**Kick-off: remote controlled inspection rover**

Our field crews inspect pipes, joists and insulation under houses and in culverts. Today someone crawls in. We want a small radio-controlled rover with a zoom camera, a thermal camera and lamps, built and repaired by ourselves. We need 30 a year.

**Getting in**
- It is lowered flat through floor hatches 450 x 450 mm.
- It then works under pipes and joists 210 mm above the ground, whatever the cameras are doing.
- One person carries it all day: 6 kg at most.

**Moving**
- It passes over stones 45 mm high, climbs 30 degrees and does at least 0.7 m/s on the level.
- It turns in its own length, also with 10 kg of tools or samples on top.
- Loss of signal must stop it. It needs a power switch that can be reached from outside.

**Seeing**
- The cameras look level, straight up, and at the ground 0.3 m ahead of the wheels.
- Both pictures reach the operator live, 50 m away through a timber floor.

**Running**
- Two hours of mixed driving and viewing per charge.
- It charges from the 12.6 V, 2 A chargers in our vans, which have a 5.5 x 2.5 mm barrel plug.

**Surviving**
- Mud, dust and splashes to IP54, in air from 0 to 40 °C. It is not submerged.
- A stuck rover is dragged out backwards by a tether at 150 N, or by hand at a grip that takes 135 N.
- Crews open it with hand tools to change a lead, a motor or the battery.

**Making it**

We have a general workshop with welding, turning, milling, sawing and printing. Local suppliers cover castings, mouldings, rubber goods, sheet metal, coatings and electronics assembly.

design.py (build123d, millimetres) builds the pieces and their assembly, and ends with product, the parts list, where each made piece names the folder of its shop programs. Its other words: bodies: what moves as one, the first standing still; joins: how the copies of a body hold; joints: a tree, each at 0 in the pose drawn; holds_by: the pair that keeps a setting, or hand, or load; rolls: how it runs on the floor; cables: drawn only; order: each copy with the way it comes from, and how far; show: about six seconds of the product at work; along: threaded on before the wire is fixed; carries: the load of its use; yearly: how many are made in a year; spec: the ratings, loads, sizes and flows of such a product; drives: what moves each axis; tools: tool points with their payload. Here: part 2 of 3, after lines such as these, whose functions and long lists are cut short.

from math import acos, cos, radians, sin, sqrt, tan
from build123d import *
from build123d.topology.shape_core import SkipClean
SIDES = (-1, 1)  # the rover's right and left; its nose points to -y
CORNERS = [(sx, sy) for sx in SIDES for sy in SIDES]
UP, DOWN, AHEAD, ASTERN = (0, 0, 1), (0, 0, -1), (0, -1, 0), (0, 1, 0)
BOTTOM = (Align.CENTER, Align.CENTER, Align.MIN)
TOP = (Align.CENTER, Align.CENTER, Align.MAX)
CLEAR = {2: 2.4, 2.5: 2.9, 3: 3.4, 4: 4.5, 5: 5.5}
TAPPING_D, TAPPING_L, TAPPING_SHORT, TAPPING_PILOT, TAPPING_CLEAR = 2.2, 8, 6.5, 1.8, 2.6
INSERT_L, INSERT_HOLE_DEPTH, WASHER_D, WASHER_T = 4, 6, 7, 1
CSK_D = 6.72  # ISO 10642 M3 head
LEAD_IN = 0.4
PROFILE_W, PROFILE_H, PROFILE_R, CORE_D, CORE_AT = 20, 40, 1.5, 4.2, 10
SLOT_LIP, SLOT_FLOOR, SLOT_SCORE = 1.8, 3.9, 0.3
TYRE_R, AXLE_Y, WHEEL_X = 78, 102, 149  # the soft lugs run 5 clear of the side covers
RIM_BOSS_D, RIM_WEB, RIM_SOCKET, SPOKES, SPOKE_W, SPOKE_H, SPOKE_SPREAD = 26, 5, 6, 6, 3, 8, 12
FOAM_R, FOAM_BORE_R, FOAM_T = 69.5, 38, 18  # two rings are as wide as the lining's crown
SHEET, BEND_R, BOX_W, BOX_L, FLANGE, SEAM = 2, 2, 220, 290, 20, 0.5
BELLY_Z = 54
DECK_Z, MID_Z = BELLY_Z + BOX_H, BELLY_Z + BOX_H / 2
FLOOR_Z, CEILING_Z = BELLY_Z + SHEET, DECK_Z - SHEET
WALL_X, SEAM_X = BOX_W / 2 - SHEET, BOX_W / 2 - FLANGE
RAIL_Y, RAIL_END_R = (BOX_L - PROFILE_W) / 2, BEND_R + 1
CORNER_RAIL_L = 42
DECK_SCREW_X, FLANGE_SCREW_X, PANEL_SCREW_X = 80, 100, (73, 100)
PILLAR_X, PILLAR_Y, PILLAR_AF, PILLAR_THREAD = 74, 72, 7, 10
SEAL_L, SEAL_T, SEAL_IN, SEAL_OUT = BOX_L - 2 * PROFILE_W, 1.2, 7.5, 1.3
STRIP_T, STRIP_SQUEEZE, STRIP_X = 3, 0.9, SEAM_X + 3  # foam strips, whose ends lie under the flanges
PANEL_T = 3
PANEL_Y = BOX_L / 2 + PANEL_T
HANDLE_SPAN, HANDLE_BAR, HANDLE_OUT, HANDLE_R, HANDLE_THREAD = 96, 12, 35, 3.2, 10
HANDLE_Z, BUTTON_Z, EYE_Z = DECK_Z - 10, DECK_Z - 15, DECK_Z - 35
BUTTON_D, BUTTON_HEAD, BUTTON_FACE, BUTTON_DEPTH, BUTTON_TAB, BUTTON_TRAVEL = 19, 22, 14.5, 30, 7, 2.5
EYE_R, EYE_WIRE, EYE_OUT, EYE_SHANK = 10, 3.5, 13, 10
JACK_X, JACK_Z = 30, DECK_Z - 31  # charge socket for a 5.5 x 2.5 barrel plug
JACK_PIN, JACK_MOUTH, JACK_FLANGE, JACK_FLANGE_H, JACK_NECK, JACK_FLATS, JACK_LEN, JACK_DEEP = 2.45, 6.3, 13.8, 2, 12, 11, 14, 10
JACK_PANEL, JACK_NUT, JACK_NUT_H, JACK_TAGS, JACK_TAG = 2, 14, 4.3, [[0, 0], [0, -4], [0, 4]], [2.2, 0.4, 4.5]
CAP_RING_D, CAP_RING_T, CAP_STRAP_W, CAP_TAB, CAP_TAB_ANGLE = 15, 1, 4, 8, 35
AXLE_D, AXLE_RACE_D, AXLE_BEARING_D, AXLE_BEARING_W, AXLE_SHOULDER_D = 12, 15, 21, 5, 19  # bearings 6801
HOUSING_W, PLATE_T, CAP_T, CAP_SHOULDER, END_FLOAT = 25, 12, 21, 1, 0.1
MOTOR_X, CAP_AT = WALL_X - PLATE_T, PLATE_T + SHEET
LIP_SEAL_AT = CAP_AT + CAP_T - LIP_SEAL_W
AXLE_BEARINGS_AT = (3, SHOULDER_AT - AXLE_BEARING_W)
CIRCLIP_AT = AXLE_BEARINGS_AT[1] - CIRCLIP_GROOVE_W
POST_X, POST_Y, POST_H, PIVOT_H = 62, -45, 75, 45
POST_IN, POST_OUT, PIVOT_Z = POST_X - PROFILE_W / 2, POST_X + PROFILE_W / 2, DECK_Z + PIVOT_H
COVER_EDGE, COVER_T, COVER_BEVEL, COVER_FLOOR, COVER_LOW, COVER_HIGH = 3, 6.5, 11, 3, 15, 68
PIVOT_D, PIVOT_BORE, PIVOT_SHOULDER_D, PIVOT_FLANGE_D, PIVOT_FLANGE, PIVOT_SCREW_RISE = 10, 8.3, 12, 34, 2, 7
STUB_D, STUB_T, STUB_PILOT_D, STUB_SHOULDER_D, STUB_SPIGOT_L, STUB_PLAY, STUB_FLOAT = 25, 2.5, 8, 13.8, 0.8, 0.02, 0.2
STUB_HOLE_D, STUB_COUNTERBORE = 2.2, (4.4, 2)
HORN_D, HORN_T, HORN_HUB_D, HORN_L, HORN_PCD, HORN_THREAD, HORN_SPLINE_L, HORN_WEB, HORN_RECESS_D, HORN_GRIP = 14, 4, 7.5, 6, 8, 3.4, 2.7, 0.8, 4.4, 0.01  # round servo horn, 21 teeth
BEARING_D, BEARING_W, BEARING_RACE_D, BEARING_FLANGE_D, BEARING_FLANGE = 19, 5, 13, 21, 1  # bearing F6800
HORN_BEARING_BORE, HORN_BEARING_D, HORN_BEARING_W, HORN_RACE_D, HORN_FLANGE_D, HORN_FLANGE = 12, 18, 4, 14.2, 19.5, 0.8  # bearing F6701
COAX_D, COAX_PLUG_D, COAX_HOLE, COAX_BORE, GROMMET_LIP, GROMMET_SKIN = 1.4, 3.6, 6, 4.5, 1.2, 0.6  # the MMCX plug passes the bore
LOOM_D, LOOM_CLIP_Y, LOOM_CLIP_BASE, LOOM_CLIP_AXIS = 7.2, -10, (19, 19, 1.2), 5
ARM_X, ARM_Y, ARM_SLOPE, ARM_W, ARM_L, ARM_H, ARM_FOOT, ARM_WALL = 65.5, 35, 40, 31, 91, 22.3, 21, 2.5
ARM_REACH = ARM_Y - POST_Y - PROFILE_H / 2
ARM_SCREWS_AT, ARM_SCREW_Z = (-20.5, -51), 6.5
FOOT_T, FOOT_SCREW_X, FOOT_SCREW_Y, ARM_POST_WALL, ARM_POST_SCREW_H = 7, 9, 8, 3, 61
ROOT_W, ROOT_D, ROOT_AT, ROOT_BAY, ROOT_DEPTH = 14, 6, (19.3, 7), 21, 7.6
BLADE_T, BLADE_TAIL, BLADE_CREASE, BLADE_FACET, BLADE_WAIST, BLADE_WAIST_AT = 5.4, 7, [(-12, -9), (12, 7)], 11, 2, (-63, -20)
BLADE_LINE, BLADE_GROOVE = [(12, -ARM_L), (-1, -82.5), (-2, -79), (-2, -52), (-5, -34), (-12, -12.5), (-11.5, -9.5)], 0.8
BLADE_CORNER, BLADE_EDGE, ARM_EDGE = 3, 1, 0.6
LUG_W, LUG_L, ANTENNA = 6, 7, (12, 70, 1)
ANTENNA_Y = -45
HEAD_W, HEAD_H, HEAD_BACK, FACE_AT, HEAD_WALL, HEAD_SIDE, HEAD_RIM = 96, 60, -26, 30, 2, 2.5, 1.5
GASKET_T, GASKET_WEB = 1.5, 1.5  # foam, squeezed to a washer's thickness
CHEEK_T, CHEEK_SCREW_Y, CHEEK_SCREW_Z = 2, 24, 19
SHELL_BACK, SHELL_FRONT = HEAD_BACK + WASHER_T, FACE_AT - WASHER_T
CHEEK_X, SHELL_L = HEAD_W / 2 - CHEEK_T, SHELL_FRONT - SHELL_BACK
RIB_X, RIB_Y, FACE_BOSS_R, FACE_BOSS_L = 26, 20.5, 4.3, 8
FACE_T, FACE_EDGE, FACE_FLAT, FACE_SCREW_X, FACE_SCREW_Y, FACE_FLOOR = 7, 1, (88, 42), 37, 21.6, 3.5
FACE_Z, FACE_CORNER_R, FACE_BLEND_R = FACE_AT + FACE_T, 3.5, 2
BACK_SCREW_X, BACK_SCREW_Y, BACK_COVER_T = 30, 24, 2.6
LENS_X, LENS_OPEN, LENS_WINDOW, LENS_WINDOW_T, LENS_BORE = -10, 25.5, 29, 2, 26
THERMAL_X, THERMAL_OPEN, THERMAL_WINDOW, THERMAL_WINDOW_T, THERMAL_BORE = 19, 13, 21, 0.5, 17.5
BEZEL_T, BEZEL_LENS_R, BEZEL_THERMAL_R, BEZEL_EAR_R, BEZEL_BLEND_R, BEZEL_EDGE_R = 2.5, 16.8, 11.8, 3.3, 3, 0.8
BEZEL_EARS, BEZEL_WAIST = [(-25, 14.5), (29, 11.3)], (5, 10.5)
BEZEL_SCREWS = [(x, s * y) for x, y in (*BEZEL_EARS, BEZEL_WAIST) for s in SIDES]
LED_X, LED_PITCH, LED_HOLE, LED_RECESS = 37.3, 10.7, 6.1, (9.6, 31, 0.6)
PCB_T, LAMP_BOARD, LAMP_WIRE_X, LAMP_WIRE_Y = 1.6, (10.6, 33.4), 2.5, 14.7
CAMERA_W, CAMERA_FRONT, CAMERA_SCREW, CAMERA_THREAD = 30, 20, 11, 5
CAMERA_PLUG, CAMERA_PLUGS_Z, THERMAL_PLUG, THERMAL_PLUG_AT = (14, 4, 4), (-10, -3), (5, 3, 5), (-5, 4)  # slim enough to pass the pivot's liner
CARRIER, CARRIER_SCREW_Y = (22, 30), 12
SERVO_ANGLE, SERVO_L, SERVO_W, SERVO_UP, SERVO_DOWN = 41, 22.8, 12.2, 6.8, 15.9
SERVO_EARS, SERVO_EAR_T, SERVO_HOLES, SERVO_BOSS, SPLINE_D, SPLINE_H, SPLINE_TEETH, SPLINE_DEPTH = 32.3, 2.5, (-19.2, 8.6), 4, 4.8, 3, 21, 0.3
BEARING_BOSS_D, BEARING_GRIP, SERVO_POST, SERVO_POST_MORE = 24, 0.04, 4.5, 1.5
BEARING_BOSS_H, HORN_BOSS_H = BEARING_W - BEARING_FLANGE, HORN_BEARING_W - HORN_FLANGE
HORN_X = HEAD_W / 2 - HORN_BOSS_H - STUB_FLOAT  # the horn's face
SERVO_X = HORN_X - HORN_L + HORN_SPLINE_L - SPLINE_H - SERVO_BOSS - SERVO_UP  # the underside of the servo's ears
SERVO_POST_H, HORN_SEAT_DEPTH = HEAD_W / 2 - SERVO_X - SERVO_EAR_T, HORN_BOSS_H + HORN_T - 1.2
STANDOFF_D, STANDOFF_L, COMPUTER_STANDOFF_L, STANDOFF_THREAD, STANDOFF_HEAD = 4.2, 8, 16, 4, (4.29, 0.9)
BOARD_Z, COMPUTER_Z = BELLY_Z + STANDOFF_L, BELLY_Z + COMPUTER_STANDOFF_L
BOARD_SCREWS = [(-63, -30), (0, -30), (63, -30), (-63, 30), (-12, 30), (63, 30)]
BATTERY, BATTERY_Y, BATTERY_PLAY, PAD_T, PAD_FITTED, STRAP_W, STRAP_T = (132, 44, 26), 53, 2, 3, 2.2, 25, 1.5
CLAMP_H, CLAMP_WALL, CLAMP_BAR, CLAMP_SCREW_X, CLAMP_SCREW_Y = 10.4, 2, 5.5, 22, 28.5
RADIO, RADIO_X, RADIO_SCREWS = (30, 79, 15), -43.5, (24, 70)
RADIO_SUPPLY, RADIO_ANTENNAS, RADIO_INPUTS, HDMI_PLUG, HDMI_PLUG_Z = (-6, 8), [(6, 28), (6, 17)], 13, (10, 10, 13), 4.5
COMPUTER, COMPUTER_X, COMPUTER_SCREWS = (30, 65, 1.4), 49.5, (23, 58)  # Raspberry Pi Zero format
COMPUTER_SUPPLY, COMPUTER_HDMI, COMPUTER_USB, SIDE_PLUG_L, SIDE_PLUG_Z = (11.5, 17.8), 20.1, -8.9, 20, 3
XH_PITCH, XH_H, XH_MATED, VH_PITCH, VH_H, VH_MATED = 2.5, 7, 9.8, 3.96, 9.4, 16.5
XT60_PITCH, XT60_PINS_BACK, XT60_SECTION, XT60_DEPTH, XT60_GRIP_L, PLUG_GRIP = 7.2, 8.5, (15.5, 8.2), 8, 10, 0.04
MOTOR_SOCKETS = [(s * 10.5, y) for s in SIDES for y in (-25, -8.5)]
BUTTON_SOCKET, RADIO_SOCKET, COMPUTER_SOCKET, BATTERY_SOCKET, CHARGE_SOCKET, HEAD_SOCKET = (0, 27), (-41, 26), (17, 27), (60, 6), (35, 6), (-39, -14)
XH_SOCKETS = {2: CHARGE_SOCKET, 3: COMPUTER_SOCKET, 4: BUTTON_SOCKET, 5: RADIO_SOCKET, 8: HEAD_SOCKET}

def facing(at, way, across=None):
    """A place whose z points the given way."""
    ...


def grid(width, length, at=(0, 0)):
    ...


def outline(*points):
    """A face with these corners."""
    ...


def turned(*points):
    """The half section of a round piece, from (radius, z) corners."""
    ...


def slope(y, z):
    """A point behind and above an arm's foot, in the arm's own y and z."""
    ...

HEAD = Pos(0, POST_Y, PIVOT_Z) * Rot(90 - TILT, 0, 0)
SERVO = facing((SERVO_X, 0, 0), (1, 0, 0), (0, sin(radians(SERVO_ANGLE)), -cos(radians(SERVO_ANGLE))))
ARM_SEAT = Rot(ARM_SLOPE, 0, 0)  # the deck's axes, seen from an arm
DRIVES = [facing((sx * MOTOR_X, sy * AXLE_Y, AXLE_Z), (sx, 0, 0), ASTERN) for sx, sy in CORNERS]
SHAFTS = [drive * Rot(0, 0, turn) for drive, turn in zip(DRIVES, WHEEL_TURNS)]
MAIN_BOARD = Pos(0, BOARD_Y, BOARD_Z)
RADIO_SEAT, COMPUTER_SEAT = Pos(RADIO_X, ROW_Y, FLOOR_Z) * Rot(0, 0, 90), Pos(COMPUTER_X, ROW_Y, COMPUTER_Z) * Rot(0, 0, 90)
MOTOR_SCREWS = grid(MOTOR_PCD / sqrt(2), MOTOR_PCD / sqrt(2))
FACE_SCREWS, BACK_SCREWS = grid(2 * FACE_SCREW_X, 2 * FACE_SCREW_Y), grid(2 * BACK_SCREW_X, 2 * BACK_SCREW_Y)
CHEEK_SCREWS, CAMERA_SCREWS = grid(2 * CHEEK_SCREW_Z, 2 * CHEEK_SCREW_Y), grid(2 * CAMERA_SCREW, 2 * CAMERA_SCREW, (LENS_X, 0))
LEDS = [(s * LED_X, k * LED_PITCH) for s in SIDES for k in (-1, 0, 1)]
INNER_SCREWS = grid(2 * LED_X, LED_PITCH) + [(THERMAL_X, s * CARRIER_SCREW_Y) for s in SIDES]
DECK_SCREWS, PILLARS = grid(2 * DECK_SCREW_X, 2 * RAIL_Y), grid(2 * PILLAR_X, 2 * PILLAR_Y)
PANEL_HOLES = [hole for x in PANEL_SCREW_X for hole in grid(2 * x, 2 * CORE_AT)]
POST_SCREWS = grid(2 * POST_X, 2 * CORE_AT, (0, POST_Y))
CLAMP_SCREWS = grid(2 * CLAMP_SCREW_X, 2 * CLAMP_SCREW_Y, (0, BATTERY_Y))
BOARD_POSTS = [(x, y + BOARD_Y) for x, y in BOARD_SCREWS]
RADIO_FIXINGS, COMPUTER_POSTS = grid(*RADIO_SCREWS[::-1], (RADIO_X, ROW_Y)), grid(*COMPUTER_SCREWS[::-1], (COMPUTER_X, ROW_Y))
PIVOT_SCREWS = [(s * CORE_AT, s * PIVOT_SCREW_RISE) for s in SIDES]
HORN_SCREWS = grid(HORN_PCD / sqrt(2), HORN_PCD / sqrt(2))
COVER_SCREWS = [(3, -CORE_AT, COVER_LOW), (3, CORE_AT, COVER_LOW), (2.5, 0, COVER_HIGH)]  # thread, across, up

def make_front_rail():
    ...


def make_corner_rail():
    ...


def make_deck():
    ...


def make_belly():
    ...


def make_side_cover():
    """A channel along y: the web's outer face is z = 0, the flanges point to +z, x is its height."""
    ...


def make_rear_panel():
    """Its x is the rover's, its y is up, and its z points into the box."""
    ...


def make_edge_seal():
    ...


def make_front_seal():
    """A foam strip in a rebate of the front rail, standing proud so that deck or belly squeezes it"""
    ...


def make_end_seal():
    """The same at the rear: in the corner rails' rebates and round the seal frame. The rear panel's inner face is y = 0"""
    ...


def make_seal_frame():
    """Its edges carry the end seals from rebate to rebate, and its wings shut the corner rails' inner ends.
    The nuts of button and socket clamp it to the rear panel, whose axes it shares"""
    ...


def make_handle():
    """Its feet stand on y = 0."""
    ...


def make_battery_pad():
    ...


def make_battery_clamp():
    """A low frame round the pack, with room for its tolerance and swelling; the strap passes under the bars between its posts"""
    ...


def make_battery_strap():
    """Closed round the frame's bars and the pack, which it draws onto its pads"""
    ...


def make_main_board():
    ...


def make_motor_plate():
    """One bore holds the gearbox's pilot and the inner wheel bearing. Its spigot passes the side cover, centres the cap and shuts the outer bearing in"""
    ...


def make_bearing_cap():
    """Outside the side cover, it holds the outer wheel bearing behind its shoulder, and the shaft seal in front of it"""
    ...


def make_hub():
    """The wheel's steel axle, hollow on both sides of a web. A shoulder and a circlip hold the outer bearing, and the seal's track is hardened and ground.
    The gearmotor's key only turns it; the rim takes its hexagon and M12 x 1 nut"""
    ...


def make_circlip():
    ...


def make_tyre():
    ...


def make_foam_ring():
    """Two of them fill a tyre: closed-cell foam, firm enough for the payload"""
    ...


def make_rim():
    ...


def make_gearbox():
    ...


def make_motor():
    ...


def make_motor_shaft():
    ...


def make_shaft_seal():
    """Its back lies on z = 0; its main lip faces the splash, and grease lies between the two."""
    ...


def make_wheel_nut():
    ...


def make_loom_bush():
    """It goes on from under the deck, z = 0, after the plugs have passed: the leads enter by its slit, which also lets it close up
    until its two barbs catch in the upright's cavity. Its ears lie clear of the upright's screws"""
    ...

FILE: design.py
def make_antenna_arm():
    t, c = tan(radians(ARM_SLOPE)), cos(radians(ARM_SLOPE))
    toe = -ARM_REACH / c
    side = outline((0, 0), slope(ARM_FOOT, 0), (ARM_FOOT / c - ARM_H * t, ARM_H), (-ARM_L, ARM_H), (-ARM_L, (ARM_L + toe) / t), (toe, 0))
    front, back = ARM_POST_WALL - ARM_REACH, ARM_FOOT - ROOT_DEPTH - 2
    with BuildPart() as room:
        extrude(Plane.YZ * outline(slope(front, FOOT_T), slope(back, FOOT_T), slope(back, 2 * ARM_L), slope(front, 2 * ARM_L)), amount=ARM_W / 2 - ARM_WALL, both=True)
        with Locations((0, ARM_WALL - ARM_L, ARM_WALL)):
            Box(ARM_W, 2 * ARM_L, ARM_H, align=(Align.CENTER, Align.MIN, Align.MIN), mode=Mode.INTERSECT)
    with BuildPart() as part:
        extrude(Plane.YZ * side, amount=ARM_W / 2, both=True)
        chamfer(part.edges().filter_by(Axis.Y).group_by(Axis.Z)[-1], ARM_EDGE)  # the seam under the blade
        add(room.part, mode=Mode.SUBTRACT)
        with Locations(ARM_SEAT):
            with Locations((0, ARM_FOOT, 0)):
                Box(ROOT_BAY, 2 * ROOT_DEPTH, 4 * ARM_H, mode=Mode.SUBTRACT)
            with Locations(*[(s * FOOT_SCREW_X, FOOT_SCREW_Y) for s in SIDES]):
                Cylinder(2, 2 * FOOT_T + 2, mode=Mode.SUBTRACT)  # M3 inserts
            with Locations((0, FOOT_SCREW_Y)):
                Cylinder(COAX_BORE / 2, 2 * FOOT_T + 2, mode=Mode.SUBTRACT)
                Cylinder(COAX_HOLE / 2 + GROMMET_LIP + 0.5, 2 * GROMMET_LIP + 0.8, mode=Mode.SUBTRACT)
            with Locations(*[facing((s * (ARM_X - POST_X), -ARM_REACH, ARM_POST_SCREW_H), ASTERN) for s in SIDES]):
                Cylinder(CLEAR[5] / 2, 2 * ARM_POST_WALL + 1, mode=Mode.SUBTRACT)  # one for each side of the rover
        with Locations(*[facing((0, y, ARM_SCREW_Z), (1, 0, 0)) for y in ARM_SCREWS_AT]):
            Cylinder(TAPPING_CLEAR / 2, ARM_W, mode=Mode.SUBTRACT)
    return part.part


def make_antenna_blade():
    """The antenna's cover, screwed down on its arm for good."""
    top, lug_x = ARM_H + BLADE_T, ARM_W / 2 - ARM_WALL - 0.2 - LUG_W / 2
    start, end = [Vector(*p, top) for p in BLADE_CREASE]
    root = slope(*ROOT_AT)
    with BuildPart() as part:
        with Locations((0, BLADE_TAIL, ARM_H)):
            Box(ARM_W, ARM_L + BLADE_TAIL, BLADE_T, align=(Align.CENTER, Align.MAX, Align.MIN))
        chamfer(part.edges().filter_by(Axis.Z).group_by(Axis.Y)[0], BLADE_CORNER)
        chamfer(part.edges().group_by(Axis.Z)[-1].sort_by(Axis.Y)[:-1], BLADE_EDGE)
        split(bisect_by=Plane(facing(start, UP, end - start) * Rot(-BLADE_FACET, 0, 0)), keep=Keep.BOTTOM)  # the facet at its foot
        with BuildSketch(Plane.XY.offset(ARM_H)):
            with Locations((ARM_W / 2, sum(BLADE_WAIST_AT) / 2)):
                Trapezoid(BLADE_WAIST_AT[1] - BLADE_WAIST_AT[0], BLADE_WAIST, 45, rotation=90, align=(Align.CENTER, Align.MIN))
        extrude(amount=BLADE_T, mode=Mode.SUBTRACT)  # waist
        with BuildSketch(Plane.XY.offset(top)):
            for a, b in zip(BLADE_LINE, BLADE_LINE[1:]):
                SlotCenterPoint(((a[0] + b[0]) / 2, (a[1] + b[1]) / 2), b, BLADE_GROOVE)
        extrude(amount=-0.5, mode=Mode.SUBTRACT)
        with BuildSketch(Plane.YZ):
            SlotCenterPoint(((root[0] + BLADE_TAIL - ROOT_D / 2) / 2, (root[1] + ARM_H - 1) / 2), root, ROOT_D)
        extrude(amount=ROOT_W / 2, both=True)  # its round root, in one piece with it
        with Locations(*[(s * lug_x, y, ARM_H) for s in SIDES for y in ARM_SCREWS_AT]):
            Box(LUG_W, LUG_L, ARM_H - ARM_SCREW_Z + LUG_L / 2, align=TOP)
        with Locations(*[facing((0, y, ARM_SCREW_Z), (1, 0, 0)) for y in ARM_SCREWS_AT]):
            Cylinder(TAPPING_PILOT / 2, ARM_W, mode=Mode.SUBTRACT)
        with Locations((0, ANTENNA_Y, ARM_H)):
            Box(ANTENNA[0] + 0.6, ANTENNA[1] + 0.6, 2.5, align=BOTTOM, mode=Mode.SUBTRACT)  # the antenna's seat
    return part.part


# ---------------------------------------------------------------- head

def shell_section(bosses):
    """Across the line of sight: walls, corner ribs, and at the front the bosses of the face screws."""
    with BuildSketch() as section:
        RectangleRounded(HEAD_W, HEAD_H, 1)
        with GridLocations(HEAD_W, 0, 2, 1):
            Rectangle(2 * CHEEK_T, HEAD_H - 2 * HEAD_RIM, mode=Mode.SUBTRACT)
        RectangleRounded(2 * (CHEEK_X - HEAD_SIDE), 2 * RIB_Y, 1, mode=Mode.SUBTRACT)
        RectangleRounded(2 * RIB_X, HEAD_H - 2 * HEAD_WALL, 1.5, mode=Mode.SUBTRACT)
        if bosses:
            with Locations(*FACE_SCREWS):
                Circle(FACE_BOSS_R)
    return section.sketch


def make_head_shell():
    r = BEARING_BOSS_D / 2 + 0.3
    with BuildPart() as part:
        extrude(Pos(0, 0, SHELL_BACK) * shell_section(False), amount=SHELL_L, dir=UP)
        extrude(Pos(0, 0, SHELL_FRONT) * shell_section(True), amount=FACE_BOSS_L, dir=DOWN)
        with BuildSketch(*[Plane(facing((s * CHEEK_X, 0, 0), (-s, 0, 0), DOWN)) for s in SIDES]):  # pointed towards the back, so that it prints unsupported
            Circle(r)
            Rectangle(r, r, rotation=-45, align=(Align.MIN, Align.MIN))
        extrude(amount=HEAD_SIDE, mode=Mode.SUBTRACT)
        with Locations(SERVO * Pos((sum(SERVO_HOLES) + SERVO_POST_MORE) / 2, 0, CHEEK_X - SERVO_X)):
            Box(SERVO_EARS + SERVO_POST_MORE + 1, SERVO_W + 1, HEAD_SIDE, align=TOP, mode=Mode.SUBTRACT)
        with Locations(*[(x, y, SHELL_FRONT) for x, y in FACE_SCREWS], *[facing((x, y, SHELL_BACK), DOWN) for x, y in BACK_SCREWS]):
            Cylinder(2, INSERT_HOLE_DEPTH, align=TOP, mode=Mode.SUBTRACT)  # M3 inserts
        with Locations(*[facing((s * CHEEK_X, y, z), (s, 0, 0)) for s in SIDES for z, y in CHEEK_SCREWS]):
            Cylinder(1.75, INSERT_HOLE_DEPTH - 1, align=TOP, mode=Mode.SUBTRACT)  # M2.5 inserts
    return part.part


def cheek_plate(hole):
    """A side of the head: x is the line of sight, y is up, z points inward."""
    with BuildSketch() as sketch:
        with Locations((SHELL_BACK + SHELL_L / 2, 0)):
            RectangleRounded(SHELL_L - 0.4, HEAD_H - 2 * HEAD_RIM - 0.4, 1)
        with Locations(*CHEEK_SCREWS):
            Circle(CLEAR[2.5] / 2, mode=Mode.SUBTRACT)
        Circle(hole / 2, mode=Mode.SUBTRACT)
    return sketch.sketch


def bearing_seat(d, depth):
    """A push fit with a lead-in, as radius and z; the bearing's flange lies on the cheek's outer face."""
    r = (d - BEARING_GRIP) / 2
    return [(0, 0), (r + LEAD_IN / 2, 0), (r, LEAD_IN), (r, depth)]


def make_bearing_cheek():
    """It holds the F6800 bearing, which slides on the pivot, so that a sagging deck can't pinch the head"""
    with BuildPart() as part:
        extrude(cheek_plate(PIVOT_D), amount=CHEEK_T)
        Cylinder(BEARING_BOSS_D / 2, BEARING_BOSS_H, align=BOTTOM)
        revolve(turned(*bearing_seat(BEARING_D, BEARING_BOSS_H), (0, BEARING_BOSS_H)), Axis.Z, mode=Mode.SUBTRACT)
    return part.part


def make_servo_cheek():
    """It holds the F6701 bearing, which carries this side of the head and locates it along its axis"""
    (far, near), depth = SERVO_HOLES, HORN_SEAT_DEPTH
    with BuildPart() as part:
        extrude(cheek_plate(HORN_BEARING_BORE), amount=CHEEK_T)
        Cylinder(BEARING_BOSS_D / 2, HORN_BOSS_H, align=BOTTOM)
        with Locations(Rot(0, 0, 180 - SERVO_ANGLE)):
            for x, length in ((far, SERVO_POST), (near + SERVO_POST_MORE / 2, SERVO_POST + SERVO_POST_MORE)):
                with Locations((x, 0)):
                    Box(length, SERVO_W - 1, SERVO_POST_H, align=BOTTOM)  # posts for the servo's ears
            with Locations((far, 0)):
                Cylinder(CLEAR[2] / 2, SERVO_POST_H, align=BOTTOM, mode=Mode.SUBTRACT)
            with Locations((near, 0, SERVO_POST_H)):
                Cylinder(TAPPING_PILOT / 2, TAPPING_L - SERVO_EAR_T + 0.6, align=TOP, mode=Mode.SUBTRACT)
        revolve(turned(*bearing_seat(HORN_BEARING_D, depth), (0, depth + HORN_BEARING_D / 2)), Axis.Z, mode=Mode.SUBTRACT)  # the near post leans over the horn at 45 degrees
    return part.part


def gasket(screws):
    """Closed-cell foam on an end of the shell, with a hole for a washer at each screw"""
    with BuildPart() as part:
        with BuildSketch():
            add(shell_section(False))
            with Locations(*screws):
                Circle(WASHER_D / 2 + GASKET_WEB)
                Circle(WASHER_D / 2, mode=Mode.SUBTRACT)
        extrude(amount=GASKET_T)
    return part.part


def make_face_gasket():
    return gasket(FACE_SCREWS)


def make_back_gasket():
    return gasket(BACK_SCREWS)


def make_face_plate():
    with BuildPart() as part:
        with BuildSketch():
            RectangleRounded(HEAD_W, HEAD_H, 2)
        extrude(amount=FACE_EDGE)
        with BuildSketch(Plane.XY.offset(FACE_EDGE)):
            RectangleRounded(HEAD_W, HEAD_H, 2)
        with BuildSketch(Plane.XY.offset(FACE_T)):
            RectangleRounded(*FACE_FLAT, FACE_CORNER_R)
        loft(ruled=True)
        fillet(part.edges().group_by(Axis.Z)[-1], FACE_BLEND_R)
        with BuildSketch(Plane.XY.offset(FACE_T)):
            with GridLocations(2 * LED_X, 0, 2, 1):
                RectangleRounded(*LED_RECESS[:2], 3.5)
        extrude(amount=-LED_RECESS[2], mode=Mode.SUBTRACT)
        with Locations((0, 0, FACE_T)):
            with Locations((LENS_X, 0)):
                CounterBoreHole(LENS_BORE / 2, LENS_WINDOW / 2 + 0.25, LENS_WINDOW_T)
            with Locations((THERMAL_X, 0)):
                CounterBoreHole(THERMAL_BORE / 2, THERMAL_WINDOW / 2 + 0.25, THERMAL_WINDOW_T)
            with Locations(*FACE_SCREWS):
                CounterBoreHole(CLEAR[3] / 2, 3.2, FACE_T - FACE_FLOOR)
            with Locations(*LEDS):
                Hole(LED_HOLE / 2)
            with Locations(*BEZEL_SCREWS):
                Cylinder(TAPPING_PILOT / 2, TAPPING_L - BEZEL_T + 0.6, align=TOP, mode=Mode.SUBTRACT)
        with Locations(*INNER_SCREWS):
            Cylinder(TAPPING_PILOT / 2, TAPPING_SHORT - PCB_T + 0.5, align=BOTTOM, mode=Mode.SUBTRACT)
    return part.part


def make_bezel():
    lean = acos((BEZEL_LENS_R - BEZEL_THERMAL_R) / (THERMAL_X - LENS_X))
    rounds = [(LENS_X, BEZEL_LENS_R), (THERMAL_X, BEZEL_THERMAL_R)]
    flank = [(x + r * cos(lean), r * sin(lean)) for x, r in rounds]
    with BuildPart() as part:
        with BuildSketch() as plan:
            add(outline(*flank, *[(x, -y) for x, y in reversed(flank)]))
            for (centre, r), (x, y) in zip(rounds, BEZEL_EARS):
                with Locations((centre, 0)):
                    Circle(r)
                for s in SIDES:
                    SlotCenterPoint(((centre + x) / 2, s * y / 2), (x, s * y), 2 * BEZEL_EAR_R)
            fillet([v for v in plan.vertices() if any(1.05 < (Vector(v.X, abs(v.Y)) - ear).length / BEZEL_EAR_R < 2 for ear in BEZEL_EARS)], BEZEL_BLEND_R)  # the ears' roots
        extrude(amount=BEZEL_T)
        fillet(part.edges().group_by(Axis.Z)[-1], BEZEL_EDGE_R)
        with Locations((LENS_X, 0, BEZEL_T)):
            CounterSinkHole(LENS_OPEN / 2, LENS_OPEN / 2 + 0.6, counter_sink_angle=90)
        with Locations((THERMAL_X, 0, BEZEL_T)):
            CounterSinkHole(THERMAL_OPEN / 2, THERMAL_OPEN / 2 + 1.2, counter_sink_angle=90)
        with Locations(*[(x, y, BEZEL_T) for x, y in BEZEL_SCREWS]):
            Hole(TAPPING_CLEAR / 2)
    return part.part


def make_lens_window():
    with BuildPart() as part:
        Cylinder(LENS_WINDOW / 2, LENS_WINDOW_T, align=BOTTOM)
    return part.part


def make_thermal_window():
    with BuildPart() as part:
        Cylinder(THERMAL_WINDOW / 2, THERMAL_WINDOW_T, align=BOTTOM)
    return part.part


def make_back_plate():
    """It carries the zoom camera and spreads its heat."""
    with BuildPart() as part:
        with BuildSketch():
            RectangleRounded(HEAD_W, HEAD_H, 1)
            with Locations(*BACK_SCREWS):
                Circle(CLEAR[3] / 2, mode=Mode.SUBTRACT)
            with Locations(*CAMERA_SCREWS):
                Circle(CLEAR[2] / 2, mode=Mode.SUBTRACT)
        extrude(amount=SHEET)
    return part.part


def make_back_cover():
    with BuildPart() as part:
        with BuildSketch():
            RectangleRounded(HEAD_W - 1, HEAD_H - 1, 4)
            with Locations(*BACK_SCREWS):
                Circle(CLEAR[3] / 2, mode=Mode.SUBTRACT)
        extrude(amount=BACK_COVER_T)
        chamfer(part.faces().sort_by(Axis.Z)[0].outer_wire().edges(), 0.5)
        with Locations(*[(x, y, BACK_COVER_T) for x, y in CAMERA_SCREWS]):
            Cylinder(2.4, 1.8, align=TOP, mode=Mode.SUBTRACT)  # over the camera screws
    return part.part


def make_lamp_board():
    with BuildPart() as part:
        with BuildSketch():
            RectangleRounded(*LAMP_BOARD, 1)
            with GridLocations(0, LED_PITCH, 1, 2):
                Circle(1.2, mode=Mode.SUBTRACT)
        extrude(amount=PCB_T)
    return part.part


def make_led():
    with BuildPart() as part:
        Cylinder(2.9, 1, align=BOTTOM)
        Cylinder(2.6, 5.8, align=BOTTOM)
        fillet(part.edges().group_by(Axis.Z)[-1], 2)
    return part.part


def make_zoom_camera():
    """In the head's z, about its own optical axis."""
    nose, r = FACE_Z - LENS_WINDOW_T - 0.6, LENS_BORE / 2 - 0.3
    with BuildPart() as part:
        with BuildSketch(Plane.XY.offset(HEAD_BACK)):
            RectangleRounded(CAMERA_W, CAMERA_W, 2)
        extrude(amount=CAMERA_FRONT - HEAD_BACK)
        revolve(turned((0, CAMERA_FRONT), (r + 1, CAMERA_FRONT), (r + 1, FACE_AT - 2), (r, FACE_AT - 2), (r, nose), (r - 1.4, nose), (r - 1.4, nose - 3), (r - 2.8, nose - 3),
                       (r - 2.8, nose - 5), (7, nose - 7), (5, nose - 6), (2.5, nose - 5.4), (0, nose - 5.2)), Axis.Z)
        with Locations(*[(0, (CAMERA_W + CAMERA_PLUG[1]) / 2, z) for z in CAMERA_PLUGS_Z]):
            Box(*CAMERA_PLUG)  # supply and zoom plug; micro-coaxial video plug
        with Locations(*[(x - LENS_X, y, HEAD_BACK) for x, y in CAMERA_SCREWS]):
            Cylinder(1, CAMERA_THREAD, align=BOTTOM, mode=Mode.SUBTRACT)
    return part.part


def make_thermal_core():
    """The core in its socket on a carrier board, whose front is z = 0."""
    with BuildPart() as part:
        with BuildSketch():
            RectangleRounded(*CARRIER, 2)
            with GridLocations(0, 2 * CARRIER_SCREW_Y, 1, 2):
                Circle(1.2, mode=Mode.SUBTRACT)
        extrude(amount=-PCB_T)
        Box(11.8, 11.8, 4.4, align=BOTTOM)
        Cylinder(3.2, 6, align=BOTTOM)
        with Locations((*THERMAL_PLUG_AT, -PCB_T)):
            Box(*THERMAL_PLUG, align=TOP)  # JST SH plug of the USB lead
    return part.part


def make_servo_case():
    middle, top = sum(SERVO_HOLES) / 2, SERVO_UP + SERVO_BOSS
    with BuildPart() as part:
        with BuildSketch(Plane.XY.offset(-SERVO_DOWN)):
            with Locations((middle, 0)):
                RectangleRounded(SERVO_L, SERVO_W, 0.6)
        extrude(amount=SERVO_DOWN + SERVO_UP)
        with BuildSketch():
            with Locations((middle, 0)):
                RectangleRounded(SERVO_EARS, SERVO_W, 1)
            with Locations(*[(x, 0) for x in SERVO_HOLES]):
                Circle(1.15, mode=Mode.SUBTRACT)
        extrude(amount=SERVO_EAR_T)
        Cylinder(5.8, top, align=BOTTOM)
        with Locations((-6.6, 0)):
            Cylinder(2.8, top, align=BOTTOM)
        with Locations((0, 0, top)):
            Cylinder(SPLINE_D / 2 + 0.03, 4, align=TOP, mode=Mode.SUBTRACT)
    return part.part


def spline(play=0):
    """The corners of the servo's 21-tooth output."""
    return [Vector(SPLINE_D / 2 + play - SPLINE_DEPTH * (k % 2), 0).rotate(Axis.Z, k * 180 / SPLINE_TEETH) for k in range(2 * SPLINE_TEETH)]


def make_servo_output():
    with BuildPart() as part:
        with Locations((0, 0, SERVO_UP + SERVO_BOSS)):
            Cylinder(SPLINE_D / 2, 4, align=TOP)
        extrude(Pos(0, 0, SERVO_UP + SERVO_BOSS) * outline(*spline()), amount=SPLINE_H)
        with Locations((0, 0, SERVO_UP + SERVO_BOSS + SPLINE_H)):
            Cylinder(1, SPLINE_H + 1, align=TOP, mode=Mode.SUBTRACT)
    return part.part


def make_servo_horn():
    """Its face lies on z = 0. The centre screw draws it tight onto the spline, and lies sunk in the recess that centres the stub axle."""
    with BuildPart() as part:
        Cylinder(HORN_D / 2, HORN_T, align=TOP)
        Cylinder(HORN_HUB_D / 2, HORN_L, align=TOP)
        extrude(Pos(0, 0, -HORN_L) * outline(*spline(-HORN_GRIP)), amount=HORN_SPLINE_L, mode=Mode.SUBTRACT)
        CounterBoreHole(CLEAR[2] / 2, HORN_RECESS_D / 2, HORN_L - HORN_SPLINE_L - HORN_WEB)
        with Locations(*HORN_SCREWS):
            Cylinder(1, HORN_THREAD, align=TOP, mode=Mode.SUBTRACT)
    return part.part


STUB_L = POST_IN - HORN_X


def stub_face():
    """From the spigot's end along the journal out to the flange's rim, as radius and z."""
    spigot, r, shoulder = (HORN_RECESS_D - STUB_PLAY) / 2, (HORN_BEARING_BORE - STUB_PLAY) / 2, STUB_SHOULDER_D / 2
    tip, z, bevel = -STUB_L - STUB_SPIGOT_L, HEAD_W / 2 + HORN_FLANGE - POST_IN, 0.3
    return [(spigot - bevel, tip), (spigot, tip + bevel), (spigot, -STUB_L), (r - bevel, -STUB_L), (r, bevel - STUB_L), (r, z), (shoulder, z), (shoulder, -STUB_T), (STUB_D / 2, -STUB_T)]


def make_stub_axle():
    """Piloted in its upright, whose face is z = 0. Four screws clamp it to the servo's horn, with the bearing's inner ring shut in between"""
    pilot, (recess_d, recess) = STUB_PILOT_D / 2 - STUB_PLAY, STUB_COUNTERBORE
    with BuildPart() as part:
        revolve(turned((0, -STUB_L - STUB_SPIGOT_L), *stub_face(), (STUB_D / 2, 0), (pilot, 0), (pilot, SLOT_LIP - LEAD_IN), (pilot - LEAD_IN, SLOT_LIP), (0, SLOT_LIP)), Axis.Z)
        with Locations(*[(x, y, SLOT_LIP) for x, y in HORN_SCREWS]):
            CounterBoreHole(STUB_HOLE_D / 2, recess_d / 2, SLOT_LIP + recess)
        with GridLocations(2 * CORE_AT, 0, 2, 1):
            Cylinder(1, STUB_T, align=TOP, mode=Mode.SUBTRACT)
    return part.part


# ---------------------------------------------------------------- bought electrics and fittings

def make_battery():
    with BuildPart() as part:
        Box(*BATTERY, align=BOTTOM)
        fillet(part.edges().filter_by(Axis.X), 2)
    return part.part

def make_radio():
    width, length, height = RADIO
    with BuildPart() as part:
        with BuildSketch():
            RectangleRounded(width, length, 2)
        extrude(amount=height)
        with Locations((0, -20, height)), GridLocations(4, 0, 6, 1):
            Box(2, 30, 2, align=TOP, mode=Mode.SUBTRACT)  # cooling ribs
        with Locations((0, -(length + HDMI_PLUG[1]) / 2, HDMI_PLUG_Z)), GridLocations(RADIO_INPUTS, 0, 2, 1):
            Box(*HDMI_PLUG, align=BOTTOM)  # up-angled micro-HDMI adapters, into which the micro-coaxial leads plug
        with Locations((*RADIO_SUPPLY, height)):
            Box(4.5, 8, 4, align=BOTTOM)  # supply and control plug
        with Locations(*[(x, y, height) for x, y in RADIO_ANTENNAS]):
            Cylinder(COAX_PLUG_D / 2, 5, align=BOTTOM)  # MMCX antenna plugs
        with Locations(*grid(*RADIO_SCREWS)):
            Cylinder(1.25, 5, align=BOTTOM, mode=Mode.SUBTRACT)
    return part.part


def make_computer():
    width, length, thick = COMPUTER
    with BuildPart() as part:
        with BuildSketch():
            RectangleRounded(width, length, 3)
            with Locations(*grid(*COMPUTER_SCREWS)):
                Circle(1.38, mode=Mode.SUBTRACT)
        extrude(amount=thick)
        with Locations((0, 0, thick)):
            Box(15, 15, 1.4, align=BOTTOM)  # processor
            with Locations(COMPUTER_SUPPLY):
                Box(5, 12, XH_MATED, align=BOTTOM)  # supply and serial plug
        for y, shell, moulding in ((COMPUTER_HDMI, 11, 14), (COMPUTER_USB, 8, 11)):  # mini-HDMI and micro-USB sockets, with their straight plugs
            with Locations((-width / 2, y, SIDE_PLUG_Z)):
                Box(7, shell, 2 * (SIDE_PLUG_Z - thick), align=(Align.MIN, Align.CENTER, Align.CENTER))
                Box(SIDE_PLUG_L, moulding, 7, align=(Align.MAX, Align.CENTER, Align.CENTER))
    return part.part


def make_antenna():
    with BuildPart() as part:
        Box(*ANTENNA, align=TOP)
    return part.part


def make_socket(pins, pitch, height):
    """A JST top-entry socket with its keyway, pins along y."""
    wide, long = 2.3 * pitch, (pins + 1) * pitch
    with BuildPart() as part:
        Box(wide, long, height, align=BOTTOM)
        with Locations((0, 0, 2)):
            Box(wide - 1.6, long - 1.6, height, align=BOTTOM, mode=Mode.SUBTRACT)
            Box(wide, 1.6, height, align=(Align.MIN, Align.CENTER, Align.MIN), mode=Mode.SUBTRACT)
    return part.part


def make_plug(pins, pitch, mated):
    """The plug for such a socket, measured from the board."""
    wide, long = 2.3 * pitch, (pins + 1) * pitch
    with BuildPart() as part:
        with Locations((0, 0, 2)):
            Box(wide - 1.6, long - 1.6 + PLUG_GRIP, mated - 2, align=BOTTOM)
            Box(wide / 2, 1.4, mated - 2, align=(Align.MIN, Align.CENTER, Align.MIN))  # key
        with Locations((0, 0, mated)):
            Box(wide - 1, long, 1, align=TOP)
    return part.part


def xt60_section(shrink):
    width, height = XT60_SECTION
    with BuildSketch(Plane.YZ) as section:
        with Locations((0, height / 2)):
            RectangleRounded(width - shrink, height - shrink, 1)
    return section.sketch


def make_battery_socket():
    with BuildPart() as part:
        with Locations((XT60_DEPTH, 0)):
            Box(XT60_DEPTH + XT60_PINS_BACK + 2, *XT60_SECTION, align=(Align.MAX, Align.CENTER, Align.MIN))
        extrude(xt60_section(1.6), amount=XT60_DEPTH, mode=Mode.SUBTRACT)
    return part.part


def make_battery_plug():
    with BuildPart() as part:
        extrude(xt60_section(1.6 - PLUG_GRIP), amount=XT60_DEPTH)
        extrude(Pos(XT60_DEPTH, 0, 0) * xt60_section(0), amount=XT60_GRIP_L)
    return part.part


def make_button_body():
    with BuildPart() as part:
        Cylinder(BUTTON_HEAD / 2, 2, align=BOTTOM)
        chamfer(part.edges().group_by(Axis.Z)[-1], 0.8)
        Cylinder(BUTTON_D / 2, 16, align=TOP)
        Cylinder(BUTTON_D / 2 - 1, BUTTON_DEPTH, align=TOP)
        with Locations(*[(x, y, -BUTTON_DEPTH) for x, y in ((0, 0), (-4.75, 0), (4.75, 0), (0, -4.75), (0, 4.75))]):
            Box(0.5, 2.8, BUTTON_TAB, align=TOP)
        with Locations((0, 0, 2)):
            Cylinder(8.45, 0.25, align=TOP, mode=Mode.SUBTRACT)  # light ring
            Cylinder(BUTTON_FACE / 2 + 0.1, 2.5 + BUTTON_TRAVEL, align=TOP, mode=Mode.SUBTRACT)
    return part.part


def make_button():
    with BuildPart() as part:
        with Locations((0, 0, -0.5)):
            Cylinder(BUTTON_FACE / 2, 2.8, align=BOTTOM)
        fillet(part.edges().group_by(Axis.Z)[-1], 0.25)
    return part.part


def make_jack_body():
    with BuildPart() as body:
        Cylinder(JACK_NECK / 2, JACK_LEN, align=TOP)
        Box(JACK_NECK, JACK_FLATS, 2 * JACK_LEN, mode=Mode.INTERSECT)  # two flats keep it from turning
        Cylinder(JACK_FLANGE / 2, JACK_FLANGE_H, align=BOTTOM)
        chamfer(body.edges().group_by(Axis.Z)[-1], 0.5)
        with Locations((0, 0, JACK_FLANGE_H)):
            Cylinder(JACK_MOUTH / 2, JACK_DEEP, align=TOP, mode=Mode.SUBTRACT)
    return body.part


def make_jack_metal():
    wide, thick, long = JACK_TAG
    with BuildPart() as metal:
        with Locations((0, 0, JACK_FLANGE_H - JACK_DEEP)):
            Cylinder(JACK_PIN / 2, JACK_DEEP - 1, align=BOTTOM)
        fillet(metal.edges().group_by(Axis.Z)[-1], 0.3 * JACK_PIN)
        for x, y in JACK_TAGS:
            with Locations((x, y, -JACK_LEN - long / 2)):
                Box(wide, thick, long)
            with Locations(Location((x, y, -JACK_LEN - 0.65 * long), (90, 0, 0))):
                Cylinder(0.28 * wide, 2, mode=Mode.SUBTRACT)  # wire eye
    return metal.part


def make_jack_nut():
    with BuildPart() as nut:
        with BuildSketch(Plane.XY.offset(-JACK_PANEL)):
            RegularPolygon(JACK_NUT / 2, 6, major_radius=False, rotation=30)
            Circle(JACK_NECK / 2 + 0.02, mode=Mode.SUBTRACT)
        extrude(amount=-JACK_NUT_H)
    return nut.part


def make_socket_cap():
    """A hollow plug, whose rib is squeezed in the socket's mouth. It has a raised tab to pull, and hangs by a strap on a ring under the socket's flange."""
    mouth, r, top, low = JACK_MOUTH / 2, JACK_FLANGE / 2 - 0.5, 1.5, -JACK_FLANGE_H - CAP_RING_T
    with BuildPart() as part:
        with BuildSketch(Plane.XZ):
            with Locations((-CAP_RING_D / 2, (top + low) / 2)):
                SlotCenterToCenter(CAP_RING_D / 2, top - low)
                SlotCenterToCenter(CAP_RING_D / 2, top - low - 2 * CAP_RING_T, mode=Mode.SUBTRACT)
            with Locations((1 - r, 0)):
                Rectangle(CAP_RING_D, CAP_RING_D, align=(Align.MIN, Align.CENTER), mode=Mode.SUBTRACT)
        extrude(amount=CAP_STRAP_W / 2, both=True)
        with Locations((0, 0, low)):
            Cylinder(CAP_RING_D / 2, CAP_RING_T, align=BOTTOM)
            Cylinder(JACK_NECK / 2, CAP_RING_T, align=BOTTOM, mode=Mode.SUBTRACT)
        revolve(turned((0, top), (r, top), (r, 0), (mouth, 0), (mouth, -1.5), (mouth + 0.3, -2), (mouth + 0.3, -3), (mouth - 0.4, -4), (1.5, -4), (1.5, 0), (0, 0)), Axis.Z)
        with BuildSketch(Plane(Pos(r - 1, 0, 0) * Rot(0, -CAP_TAB_ANGLE, 0))):
            RectangleRounded(CAP_TAB + 1, CAP_TAB, 1, align=(Align.MIN, Align.CENTER))
        extrude(amount=top)
    return part.part


def make_eye_bolt():
    with BuildPart() as part:
        Cylinder(2, EYE_SHANK, align=TOP)
        Cylinder(4.2, 2.5, align=BOTTOM)
        with Locations(facing((0, 0, EYE_OUT), ASTERN)):
            Torus(EYE_R, EYE_WIRE / 2)
    return part.part


def make_coax_grommet():
    """A blind grommet; its pierced skin stretches over the plug and closes on the coax."""
    r, lip, bore, top = COAX_HOLE / 2, COAX_HOLE / 2 + GROMMET_LIP, COAX_BORE / 2, SHEET + GROMMET_LIP
    with BuildPart() as part:
        revolve(turned((bore, -GROMMET_LIP), (lip, -GROMMET_LIP), (lip, 0), (r, 0), (r, SHEET), (lip, SHEET), (lip, top), (COAX_D / 2, top), (COAX_D / 2, top - GROMMET_SKIN), (bore, top - GROMMET_SKIN)), Axis.Z)
    return part.part


def make_loom_clip():
    """Its base sticks to z = 0; the loom runs along y. Its strap hinges open at the latch."""
    with BuildPart() as part:
        Box(*LOOM_CLIP_BASE, align=BOTTOM)
        with BuildSketch(Plane.XZ):
            with Locations((0, LOOM_CLIP_AXIS)):
                Circle(LOOM_D / 2 + 1.2)
            Rectangle(LOOM_D, LOOM_CLIP_AXIS, align=(Align.CENTER, Align.MIN))
            with Locations((0, LOOM_CLIP_AXIS)):
                Rectangle(LOOM_D / 2 + 2, 3, align=(Align.MAX, Align.CENTER))  # latch
                Rectangle(LOOM_D / 2 + 1.2, 0.3, align=(Align.MAX, Align.CENTER), mode=Mode.SUBTRACT)
                Circle(LOOM_D / 2, mode=Mode.SUBTRACT)
        extrude(amount=3, both=True)
    return part.part


def make_standoff(d, length):
    """Blind, so that the belly stays closed."""
    with BuildPart() as part:
        Cylinder(STANDOFF_D / 2, length, align=BOTTOM)
        Cylinder(STANDOFF_HEAD[0] / 2, STANDOFF_HEAD[1], align=BOTTOM)
        with Locations((0, 0, length)):
            Cylinder(d / 2, STANDOFF_THREAD, align=TOP, mode=Mode.SUBTRACT)
    return part.part


def make_flanged_ring(race, outside, width, flange_d, flange_t):
    with BuildPart() as part:
        add(make_ring(race, outside, width))
        add(make_ring(race, flange_d, flange_t))
    return part.part


def make_ring(bore, outside, length, align=BOTTOM):
    """Bearing rings, inserts and washers."""
    with BuildPart() as part:
        Cylinder(outside / 2, length, align=align)
        Cylinder(bore / 2, length, align=align, mode=Mode.SUBTRACT)
    return part.part


def make_nut(d, across, height):
    with BuildPart() as part:
        with BuildSketch():
            RegularPolygon(across / 2, 6, major_radius=False)
            Circle(d / 2, mode=Mode.SUBTRACT)
        extrude(amount=height)
    return part.part


def make_lock_nut(d):
    across, body, height = {2: (4, 1.6, 2.2), 4: (7, 3.2, 5)}[d]
    with BuildPart() as part:
        add(make_nut(d, across, body))
        add(make_ring(d, 0.9 * across, height))  # the nylon insert's collar
    return part.part


def make_pillar():
    with BuildPart() as part:
        with BuildSketch():
            RegularPolygon(PILLAR_AF / 2, 6, major_radius=False, rotation=30)
        extrude(amount=PROFILE_H)
        with Locations((0, 0, 0), (0, 0, PROFILE_H - PILLAR_THREAD)):
            Cylinder(2, PILLAR_THREAD, align=BOTTOM, mode=Mode.SUBTRACT)
    return part.part


def make_slot_nut(d):
    """Its shoulders lie on z = 0, under the lips of a slot along x; a sprung ball on the slot's floor keeps it where it is set."""
    half, ball = [(2.9, 1.3), (2.9, 0), (4, 0), (4, -1.4), (2.3, -3.1)], 1.25
    with BuildPart() as part:
        extrude(Plane.YZ.offset(1) * outline(*half, *[(-y, z) for y, z in reversed(half)]), amount=5, both=True)
        with Locations((4.2, 0, SLOT_FLOOR + SLOT_LIP + ball - PROFILE_W / 2)):
            Sphere(ball)
        Cylinder(d / 2, 8, mode=Mode.SUBTRACT)
    return part.part


def shank(d, length):
    return [(0, -length), (0.38 * d, -length), (d / 2, 0.12 * d - length), (d / 2, 0)]


def hex_socket(across, z):
    with BuildSketch(Plane.XY.offset(z)) as section:
        RegularPolygon(across / 2, 6, major_radius=False)
    return section.sketch


def make_button_screw(d, length):
    head, height, key = {2.5: (4.7, 1.4, 1.5), 3: (5.7, 1.65, 2), 4: (7.6, 2.2, 2.5), 5: (9.5, 2.75, 3)}[d]
    with BuildPart() as part:
        with BuildSketch(Plane.XZ):
            with BuildLine():
                Polyline((0.2 * head, height), (0, height), *shank(d, length), (head / 2, 0), (head / 2, 0.15 * height))
                ThreePointArc((head / 2, 0.15 * height), (0.37 * head, 0.68 * height), (0.2 * head, height))
            make_face()
        revolve(axis=Axis.Z)
        extrude(hex_socket(key, height), amount=-0.7 * height, mode=Mode.SUBTRACT)
    return part.part


def make_cap_screw(d, length):
    head, key = {2: (3.8, 1.5), 3: (5.5, 2.5)}[d]
    with BuildPart() as part:
        revolve(turned(*shank(d, length), (head / 2, 0), (head / 2, 0.9 * d), (head / 2 - 0.1 * d, d), (0, d)), Axis.Z)
        extrude(hex_socket(key, d), amount=-0.55 * d, mode=Mode.SUBTRACT)
    return part.part


def make_countersunk_screw(length):
    with BuildPart() as part:
        revolve(turned(*shank(3, length)[:3], (1.5, 1.5 - CSK_D / 2), (CSK_D / 2, 0), (0, 0)), Axis.Z)
        extrude(hex_socket(2, 0), amount=-1.2, mode=Mode.SUBTRACT)
    return part.part


def make_pan_screw(d, length, tapping=False):
    head, height = (4.2, 1.8) if tapping else (4, 1.6)
    tip = [(0, -length), (0.2, -length), (d / 2, 0.8 * d - length), (d / 2, 0)] if tapping else shank(d, length)
    with BuildPart() as part:
        revolve(turned(*tip, (head / 2, 0), (head / 2, 0.5 * height), (0.43 * head, 0.8 * height), (0.3 * head, height), (0, height)), Axis.Z)
        with Locations((0, 0, height)):
            Box(2, 0.5, 1, align=TOP, mode=Mode.SUBTRACT)
            Box(0.5, 2, 1, align=TOP, mode=Mode.SUBTRACT)
    return part.part


# ---------------------------------------------------------------- places

def under_lips(place, clamped):
    """Where the slot nut of a screw lies."""
    return place * Pos(0, 0, -clamped - SLOT_LIP)


ALONG_X = (1, 0, 0)
SKIN = {-1: BELLY_Z, 1: DECK_Z}
REAR = facing((0, PANEL_Y, 0), ASTERN, ALONG_X)  # x as the rover's, y down
BUTTON, JACK, EYE = REAR * Pos(0, -BUTTON_Z), REAR * Pos(JACK_X, -JACK_Z, CAP_RING_T), REAR * Pos(0, -EYE_Z)
INSIDE = Pos(0, 0, -PANEL_T) * Rot(180, 0, 0)
PIVOT = facing((-POST_IN, POST_Y, PIVOT_Z), ALONG_X, ASTERN)
STUB = facing((POST_IN, POST_Y, PIVOT_Z), ALONG_X, ASTERN)
HORN = STUB * Pos(0, 0, -STUB_L)
COVERS = [facing((s * POST_OUT, POST_Y, DECK_Z), (s, 0, 0), (0, s, 0)) for s in SIDES]
CHEEKS = [HEAD * facing((s * HEAD_W / 2, 0, 0), (-s, 0, 0), UP) for s in SIDES]

# M5 x 6 screws, the longest that can't bottom in a slot, into slot nuts: belly 1-4, deck 5-8, lower flanges 9-12, upper flanges 13-16
FRAME_SCREWS = [facing((sx * x, sy * RAIL_Y, SKIN[s]), (0, 0, s), ALONG_X) for x in (DECK_SCREW_X, FLANGE_SCREW_X) for s in SIDES for sx, sy in CORNERS]
PANEL_SCREWS = [REAR * Pos(x, -MID_Z - z) for x, z in PANEL_HOLES]
# M5 screws into the profile's cores: rail ends 1-8, uprights' feet 9-12, caps 13-16
CORE_SCREWS = [facing((s * BOX_W / 2, y, z), (s, 0, 0)) for s in SIDES for y, z in grid(2 * RAIL_Y, 2 * CORE_AT, (0, MID_Z))]
CORE_SCREWS += [facing((x, y, CEILING_Z), DOWN) for x, y in POST_SCREWS] + [Pos(x, y, DECK_Z + POST_H + SHEET) for x, y in POST_SCREWS]
ARM_POST_SCREWS = [facing((s * POST_X, ARM_Y - ARM_REACH + ARM_POST_WALL, DECK_Z + ARM_POST_SCREW_H), ASTERN, UP) for s in SIDES]
PIVOT_FIXINGS = [PIVOT * Pos(x, y, PIVOT_FLANGE) * Rot(0, 0, 90) for x, y in PIVOT_SCREWS]
COVER_FIXINGS = [cover * Pos(x, y, COVER_FLOOR) * Rot(0, 0, 90) for _, x, y in COVER_SCREWS for cover in COVERS]
CHEEK_FIXINGS = [HEAD * facing((s * HEAD_W / 2, y, z), (s, 0, 0)) for s in SIDES for z, y in CHEEK_SCREWS]
SHELL_FIXINGS = [HEAD * Pos(x, y, SHELL_FRONT) for x, y in FACE_SCREWS] + [HEAD * facing((x, y, SHELL_BACK), DOWN) for x, y in BACK_SCREWS]
STRIPS_Z = (FLOOR_Z - STRIP_SQUEEZE, CEILING_Z + STRIP_SQUEEZE - STRIP_T)


def on_board(*places):
    return [MAIN_BOARD * Pos(x, y, PCB_T) for x, y in places]


def copies(piece, places):
    return [place * piece for place in places]


if __name__ == "__main__":
    WHEELS = [shaft * Pos(0, 0, WHEEL_X - MOTOR_X) for shaft in SHAFTS]
    assembly = Compound(children=[
        Pos(0, 0, BELLY_Z) * make_belly(),  # Belly-1
        Pos(0, 0, CEILING_Z) * make_deck(),  # Deck-1
        *copies(make_side_cover(), [facing((s * BOX_W / 2, 0, MID_Z), (-s, 0, 0), UP) for s in SIDES]),  # Side cover
        facing((0, PANEL_Y, MID_Z), AHEAD, ALONG_X) * make_rear_panel(),  # Rear panel-1
        Pos(0, -RAIL_Y, MID_Z) * make_front_rail(),  # Front rail-1
        *copies(make_corner_rail(), [facing((s * (WALL_X - CORNER_RAIL_L / 2), RAIL_Y, MID_Z), (0, 0, -s), (s, 0, 0)) for s in SIDES]),  # Corner rail
        *copies(make_edge_seal(), [facing((sx * SEAM_X, 0, SKIN[s]), (0, -s * sx, 0), (sx, 0, 0)) for s, sx in CORNERS]),  # Edge seal
        *copies(make_front_seal(), [Pos(0, -(SEAL_L + STRIP_T) / 2, z) for z in STRIPS_Z]),  # Front seal
        *copies(make_end_seal(), [Pos(0, BOX_L / 2, z) for z in STRIPS_Z]),  # End seal
        facing((0, BOX_L / 2, MID_Z), AHEAD, ALONG_X) * make_seal_frame(),  # Seal frame-1
        *copies(make_button_screw(5, 6), FRAME_SCREWS),  # Frame screw
        *copies(make_button_screw(5, 12), CORE_SCREWS),  # Core screw
        *copies(make_slot_nut(5), [under_lips(p, SHEET) for p in FRAME_SCREWS] + [under_lips(p, PANEL_T) for p in PANEL_SCREWS] + [under_lips(p, ARM_POST_WALL) for p in ARM_POST_SCREWS]),  # Slot nut M5
        *copies(make_pillar(), [Pos(x, y, FLOOR_Z) for x, y in PILLARS]),  # Pillar
        *copies(make_button_screw(4, 10), [facing((x, y, SKIN[s]), (0, 0, s)) for s in SIDES for x, y in PILLARS] + [facing((s * HANDLE_SPAN / 2, BOX_L / 2, HANDLE_Z), AHEAD) for s in SIDES]),  # Screw M4
        Pos(0, PANEL_Y, HANDLE_Z) * make_handle(),  # Handle-1
        BUTTON * make_button_body(),  # Power switch-1
        BUTTON * make_button(),  # Power button-1
        BUTTON * INSIDE * Pos(0, 0, STRIP_T) * make_nut(BUTTON_D, BUTTON_HEAD, 3),  # Switch nut-1
        JACK * make_jack_body(),  # Charge socket-1
        JACK * make_jack_metal(),  # Socket contacts-1
        JACK * Pos(0, 0, JACK_PANEL - CAP_RING_T - PANEL_T - STRIP_T) * make_jack_nut(),  # Socket nut-1
        JACK * Pos(0, 0, JACK_FLANGE_H) * make_socket_cap(),  # Socket cap-1
        EYE * make_eye_bolt(),  # Tether eye-1
        EYE * INSIDE * make_lock_nut(4),  # Eye nut-1

        *copies(make_gearbox(), DRIVES),  # Gearbox
        *copies(make_motor(), DRIVES),  # Motor
        *copies(make_motor_shaft(), SHAFTS),  # Motor shaft
        *copies(make_motor_plate(), DRIVES),  # Motor plate
        *copies(make_bearing_cap(), [drive * Pos(0, 0, CAP_AT) for drive in DRIVES]),  # Bearing cap
        *copies(make_shaft_seal(), [drive * Pos(0, 0, LIP_SEAL_AT) for drive in DRIVES]),  # Shaft seal
        *copies(make_ring(AXLE_RACE_D, AXLE_BEARING_D, AXLE_BEARING_W), [drive * Pos(0, 0, z) for drive in DRIVES for z in AXLE_BEARINGS_AT]),  # Wheel bearing outer ring
        *copies(make_ring(AXLE_D, AXLE_RACE_D - 0.1, AXLE_BEARING_W), [shaft * Pos(0, 0, z) for shaft in SHAFTS for z in AXLE_BEARINGS_AT]),  # Wheel bearing inner ring
        *copies(make_cap_screw(3, 40), [drive * Pos(x, y, CAP_AT + CAP_T) for drive in DRIVES for x, y in MOTOR_SCREWS]),  # Motor screw
        *copies(make_hub(), SHAFTS),  # Hub
        *copies(make_circlip(), [shaft * Pos(0, 0, CIRCLIP_AT) for shaft in SHAFTS]),  # Circlip
        *copies(make_rim(), WHEELS),  # Rim
        *copies(make_foam_ring(), [wheel * Pos(0, 0, z) for wheel in WHEELS for z in (-FOAM_T, 0)]),  # Foam ring
        *copies(make_tyre(), WHEELS),  # Tyre
        *copies(make_wheel_nut(), [wheel * Pos(0, 0, RIM_WEB / 2) for wheel in WHEELS]),  # Wheel nut

        *copies(make_standoff(3, STANDOFF_L), [Pos(x, y, BELLY_Z) for x, y in BOARD_POSTS + CLAMP_SCREWS]),  # Standoff M3
        *copies(make_standoff(2.5, COMPUTER_STANDOFF_L), [Pos(x, y, BELLY_Z) for x, y in COMPUTER_POSTS]),  # Standoff M2.5
        MAIN_BOARD * make_main_board(),  # Main board-1
        *copies(make_button_screw(3, 5), on_board(*BOARD_SCREWS)),  # Board screw
        *copies(make_socket(2, VH_PITCH, VH_H), on_board(*MOTOR_SOCKETS)),  # Motor socket
        *copies(make_plug(2, VH_PITCH, VH_MATED), on_board(*MOTOR_SOCKETS)),  # Motor plug
        *copies(make_socket(2, XH_PITCH, XH_H), on_board(XH_SOCKETS[2])),  # Socket 2-way
        *copies(make_plug(2, XH_PITCH, XH_MATED), on_board(XH_SOCKETS[2])),  # Plug 2-way
        *copies(make_socket(3, XH_PITCH, XH_H), on_board(XH_SOCKETS[3])),  # Socket 3-way
        *copies(make_plug(3, XH_PITCH, XH_MATED), on_board(XH_SOCKETS[3])),  # Plug 3-way
        *copies(make_socket(4, XH_PITCH, XH_H), on_board(XH_SOCKETS[4])),  # Socket 4-way
        *copies(make_plug(4, XH_PITCH, XH_MATED), on_board(XH_SOCKETS[4])),  # Plug 4-way
        *copies(make_socket(5, XH_PITCH, XH_H), on_board(XH_SOCKETS[5])),  # Socket 5-way
        *copies(make_plug(5, XH_PITCH, XH_MATED), on_board(XH_SOCKETS[5])),  # Plug 5-way
        *copies(make_socket(8, XH_PITCH, XH_H), on_board(XH_SOCKETS[8])),  # Socket 8-way
        *copies(make_plug(8, XH_PITCH, XH_MATED), on_board(XH_SOCKETS[8])),  # Plug 8-way
        *copies(make_battery_socket(), on_board(BATTERY_SOCKET)),  # Battery socket
        *copies(make_battery_plug(), on_board(BATTERY_SOCKET)),  # Battery plug
        *copies(make_battery_pad(), [Pos(s * (BATTERY[0] + STRAP_W) / 4, BATTERY_Y, FLOOR_Z) for s in SIDES]),  # Battery pad
        Pos(0, BATTERY_Y, FLOOR_Z + PAD_FITTED) * make_battery(),  # Battery-1
        Pos(0, BATTERY_Y, FLOOR_Z) * make_battery_clamp(),  # Battery clamp-1
        Pos(0, BATTERY_Y, FLOOR_Z) * make_battery_strap(),  # Battery strap-1
        *copies(make_button_screw(3, 8), [Pos(x, y, FLOOR_Z + CLAMP_H) for x, y in CLAMP_SCREWS]),  # Clamp screw
        RADIO_SEAT * make_radio(),  # Radio-1
        COMPUTER_SEAT * make_computer(),  # Computer-1
        *copies(make_button_screw(2.5, 6), [facing((x, y, BELLY_Z), DOWN) for x, y in RADIO_FIXINGS] + CHEEK_FIXINGS),  # Screw M2.5
        *copies(make_button_screw(2.5, 4), [Pos(x, y, COMPUTER_Z + COMPUTER[2]) for x, y in COMPUTER_POSTS]),  # Computer screw

        Pos(-POST_X, POST_Y, CEILING_Z) * make_loom_bush(),  # Loom bush-1
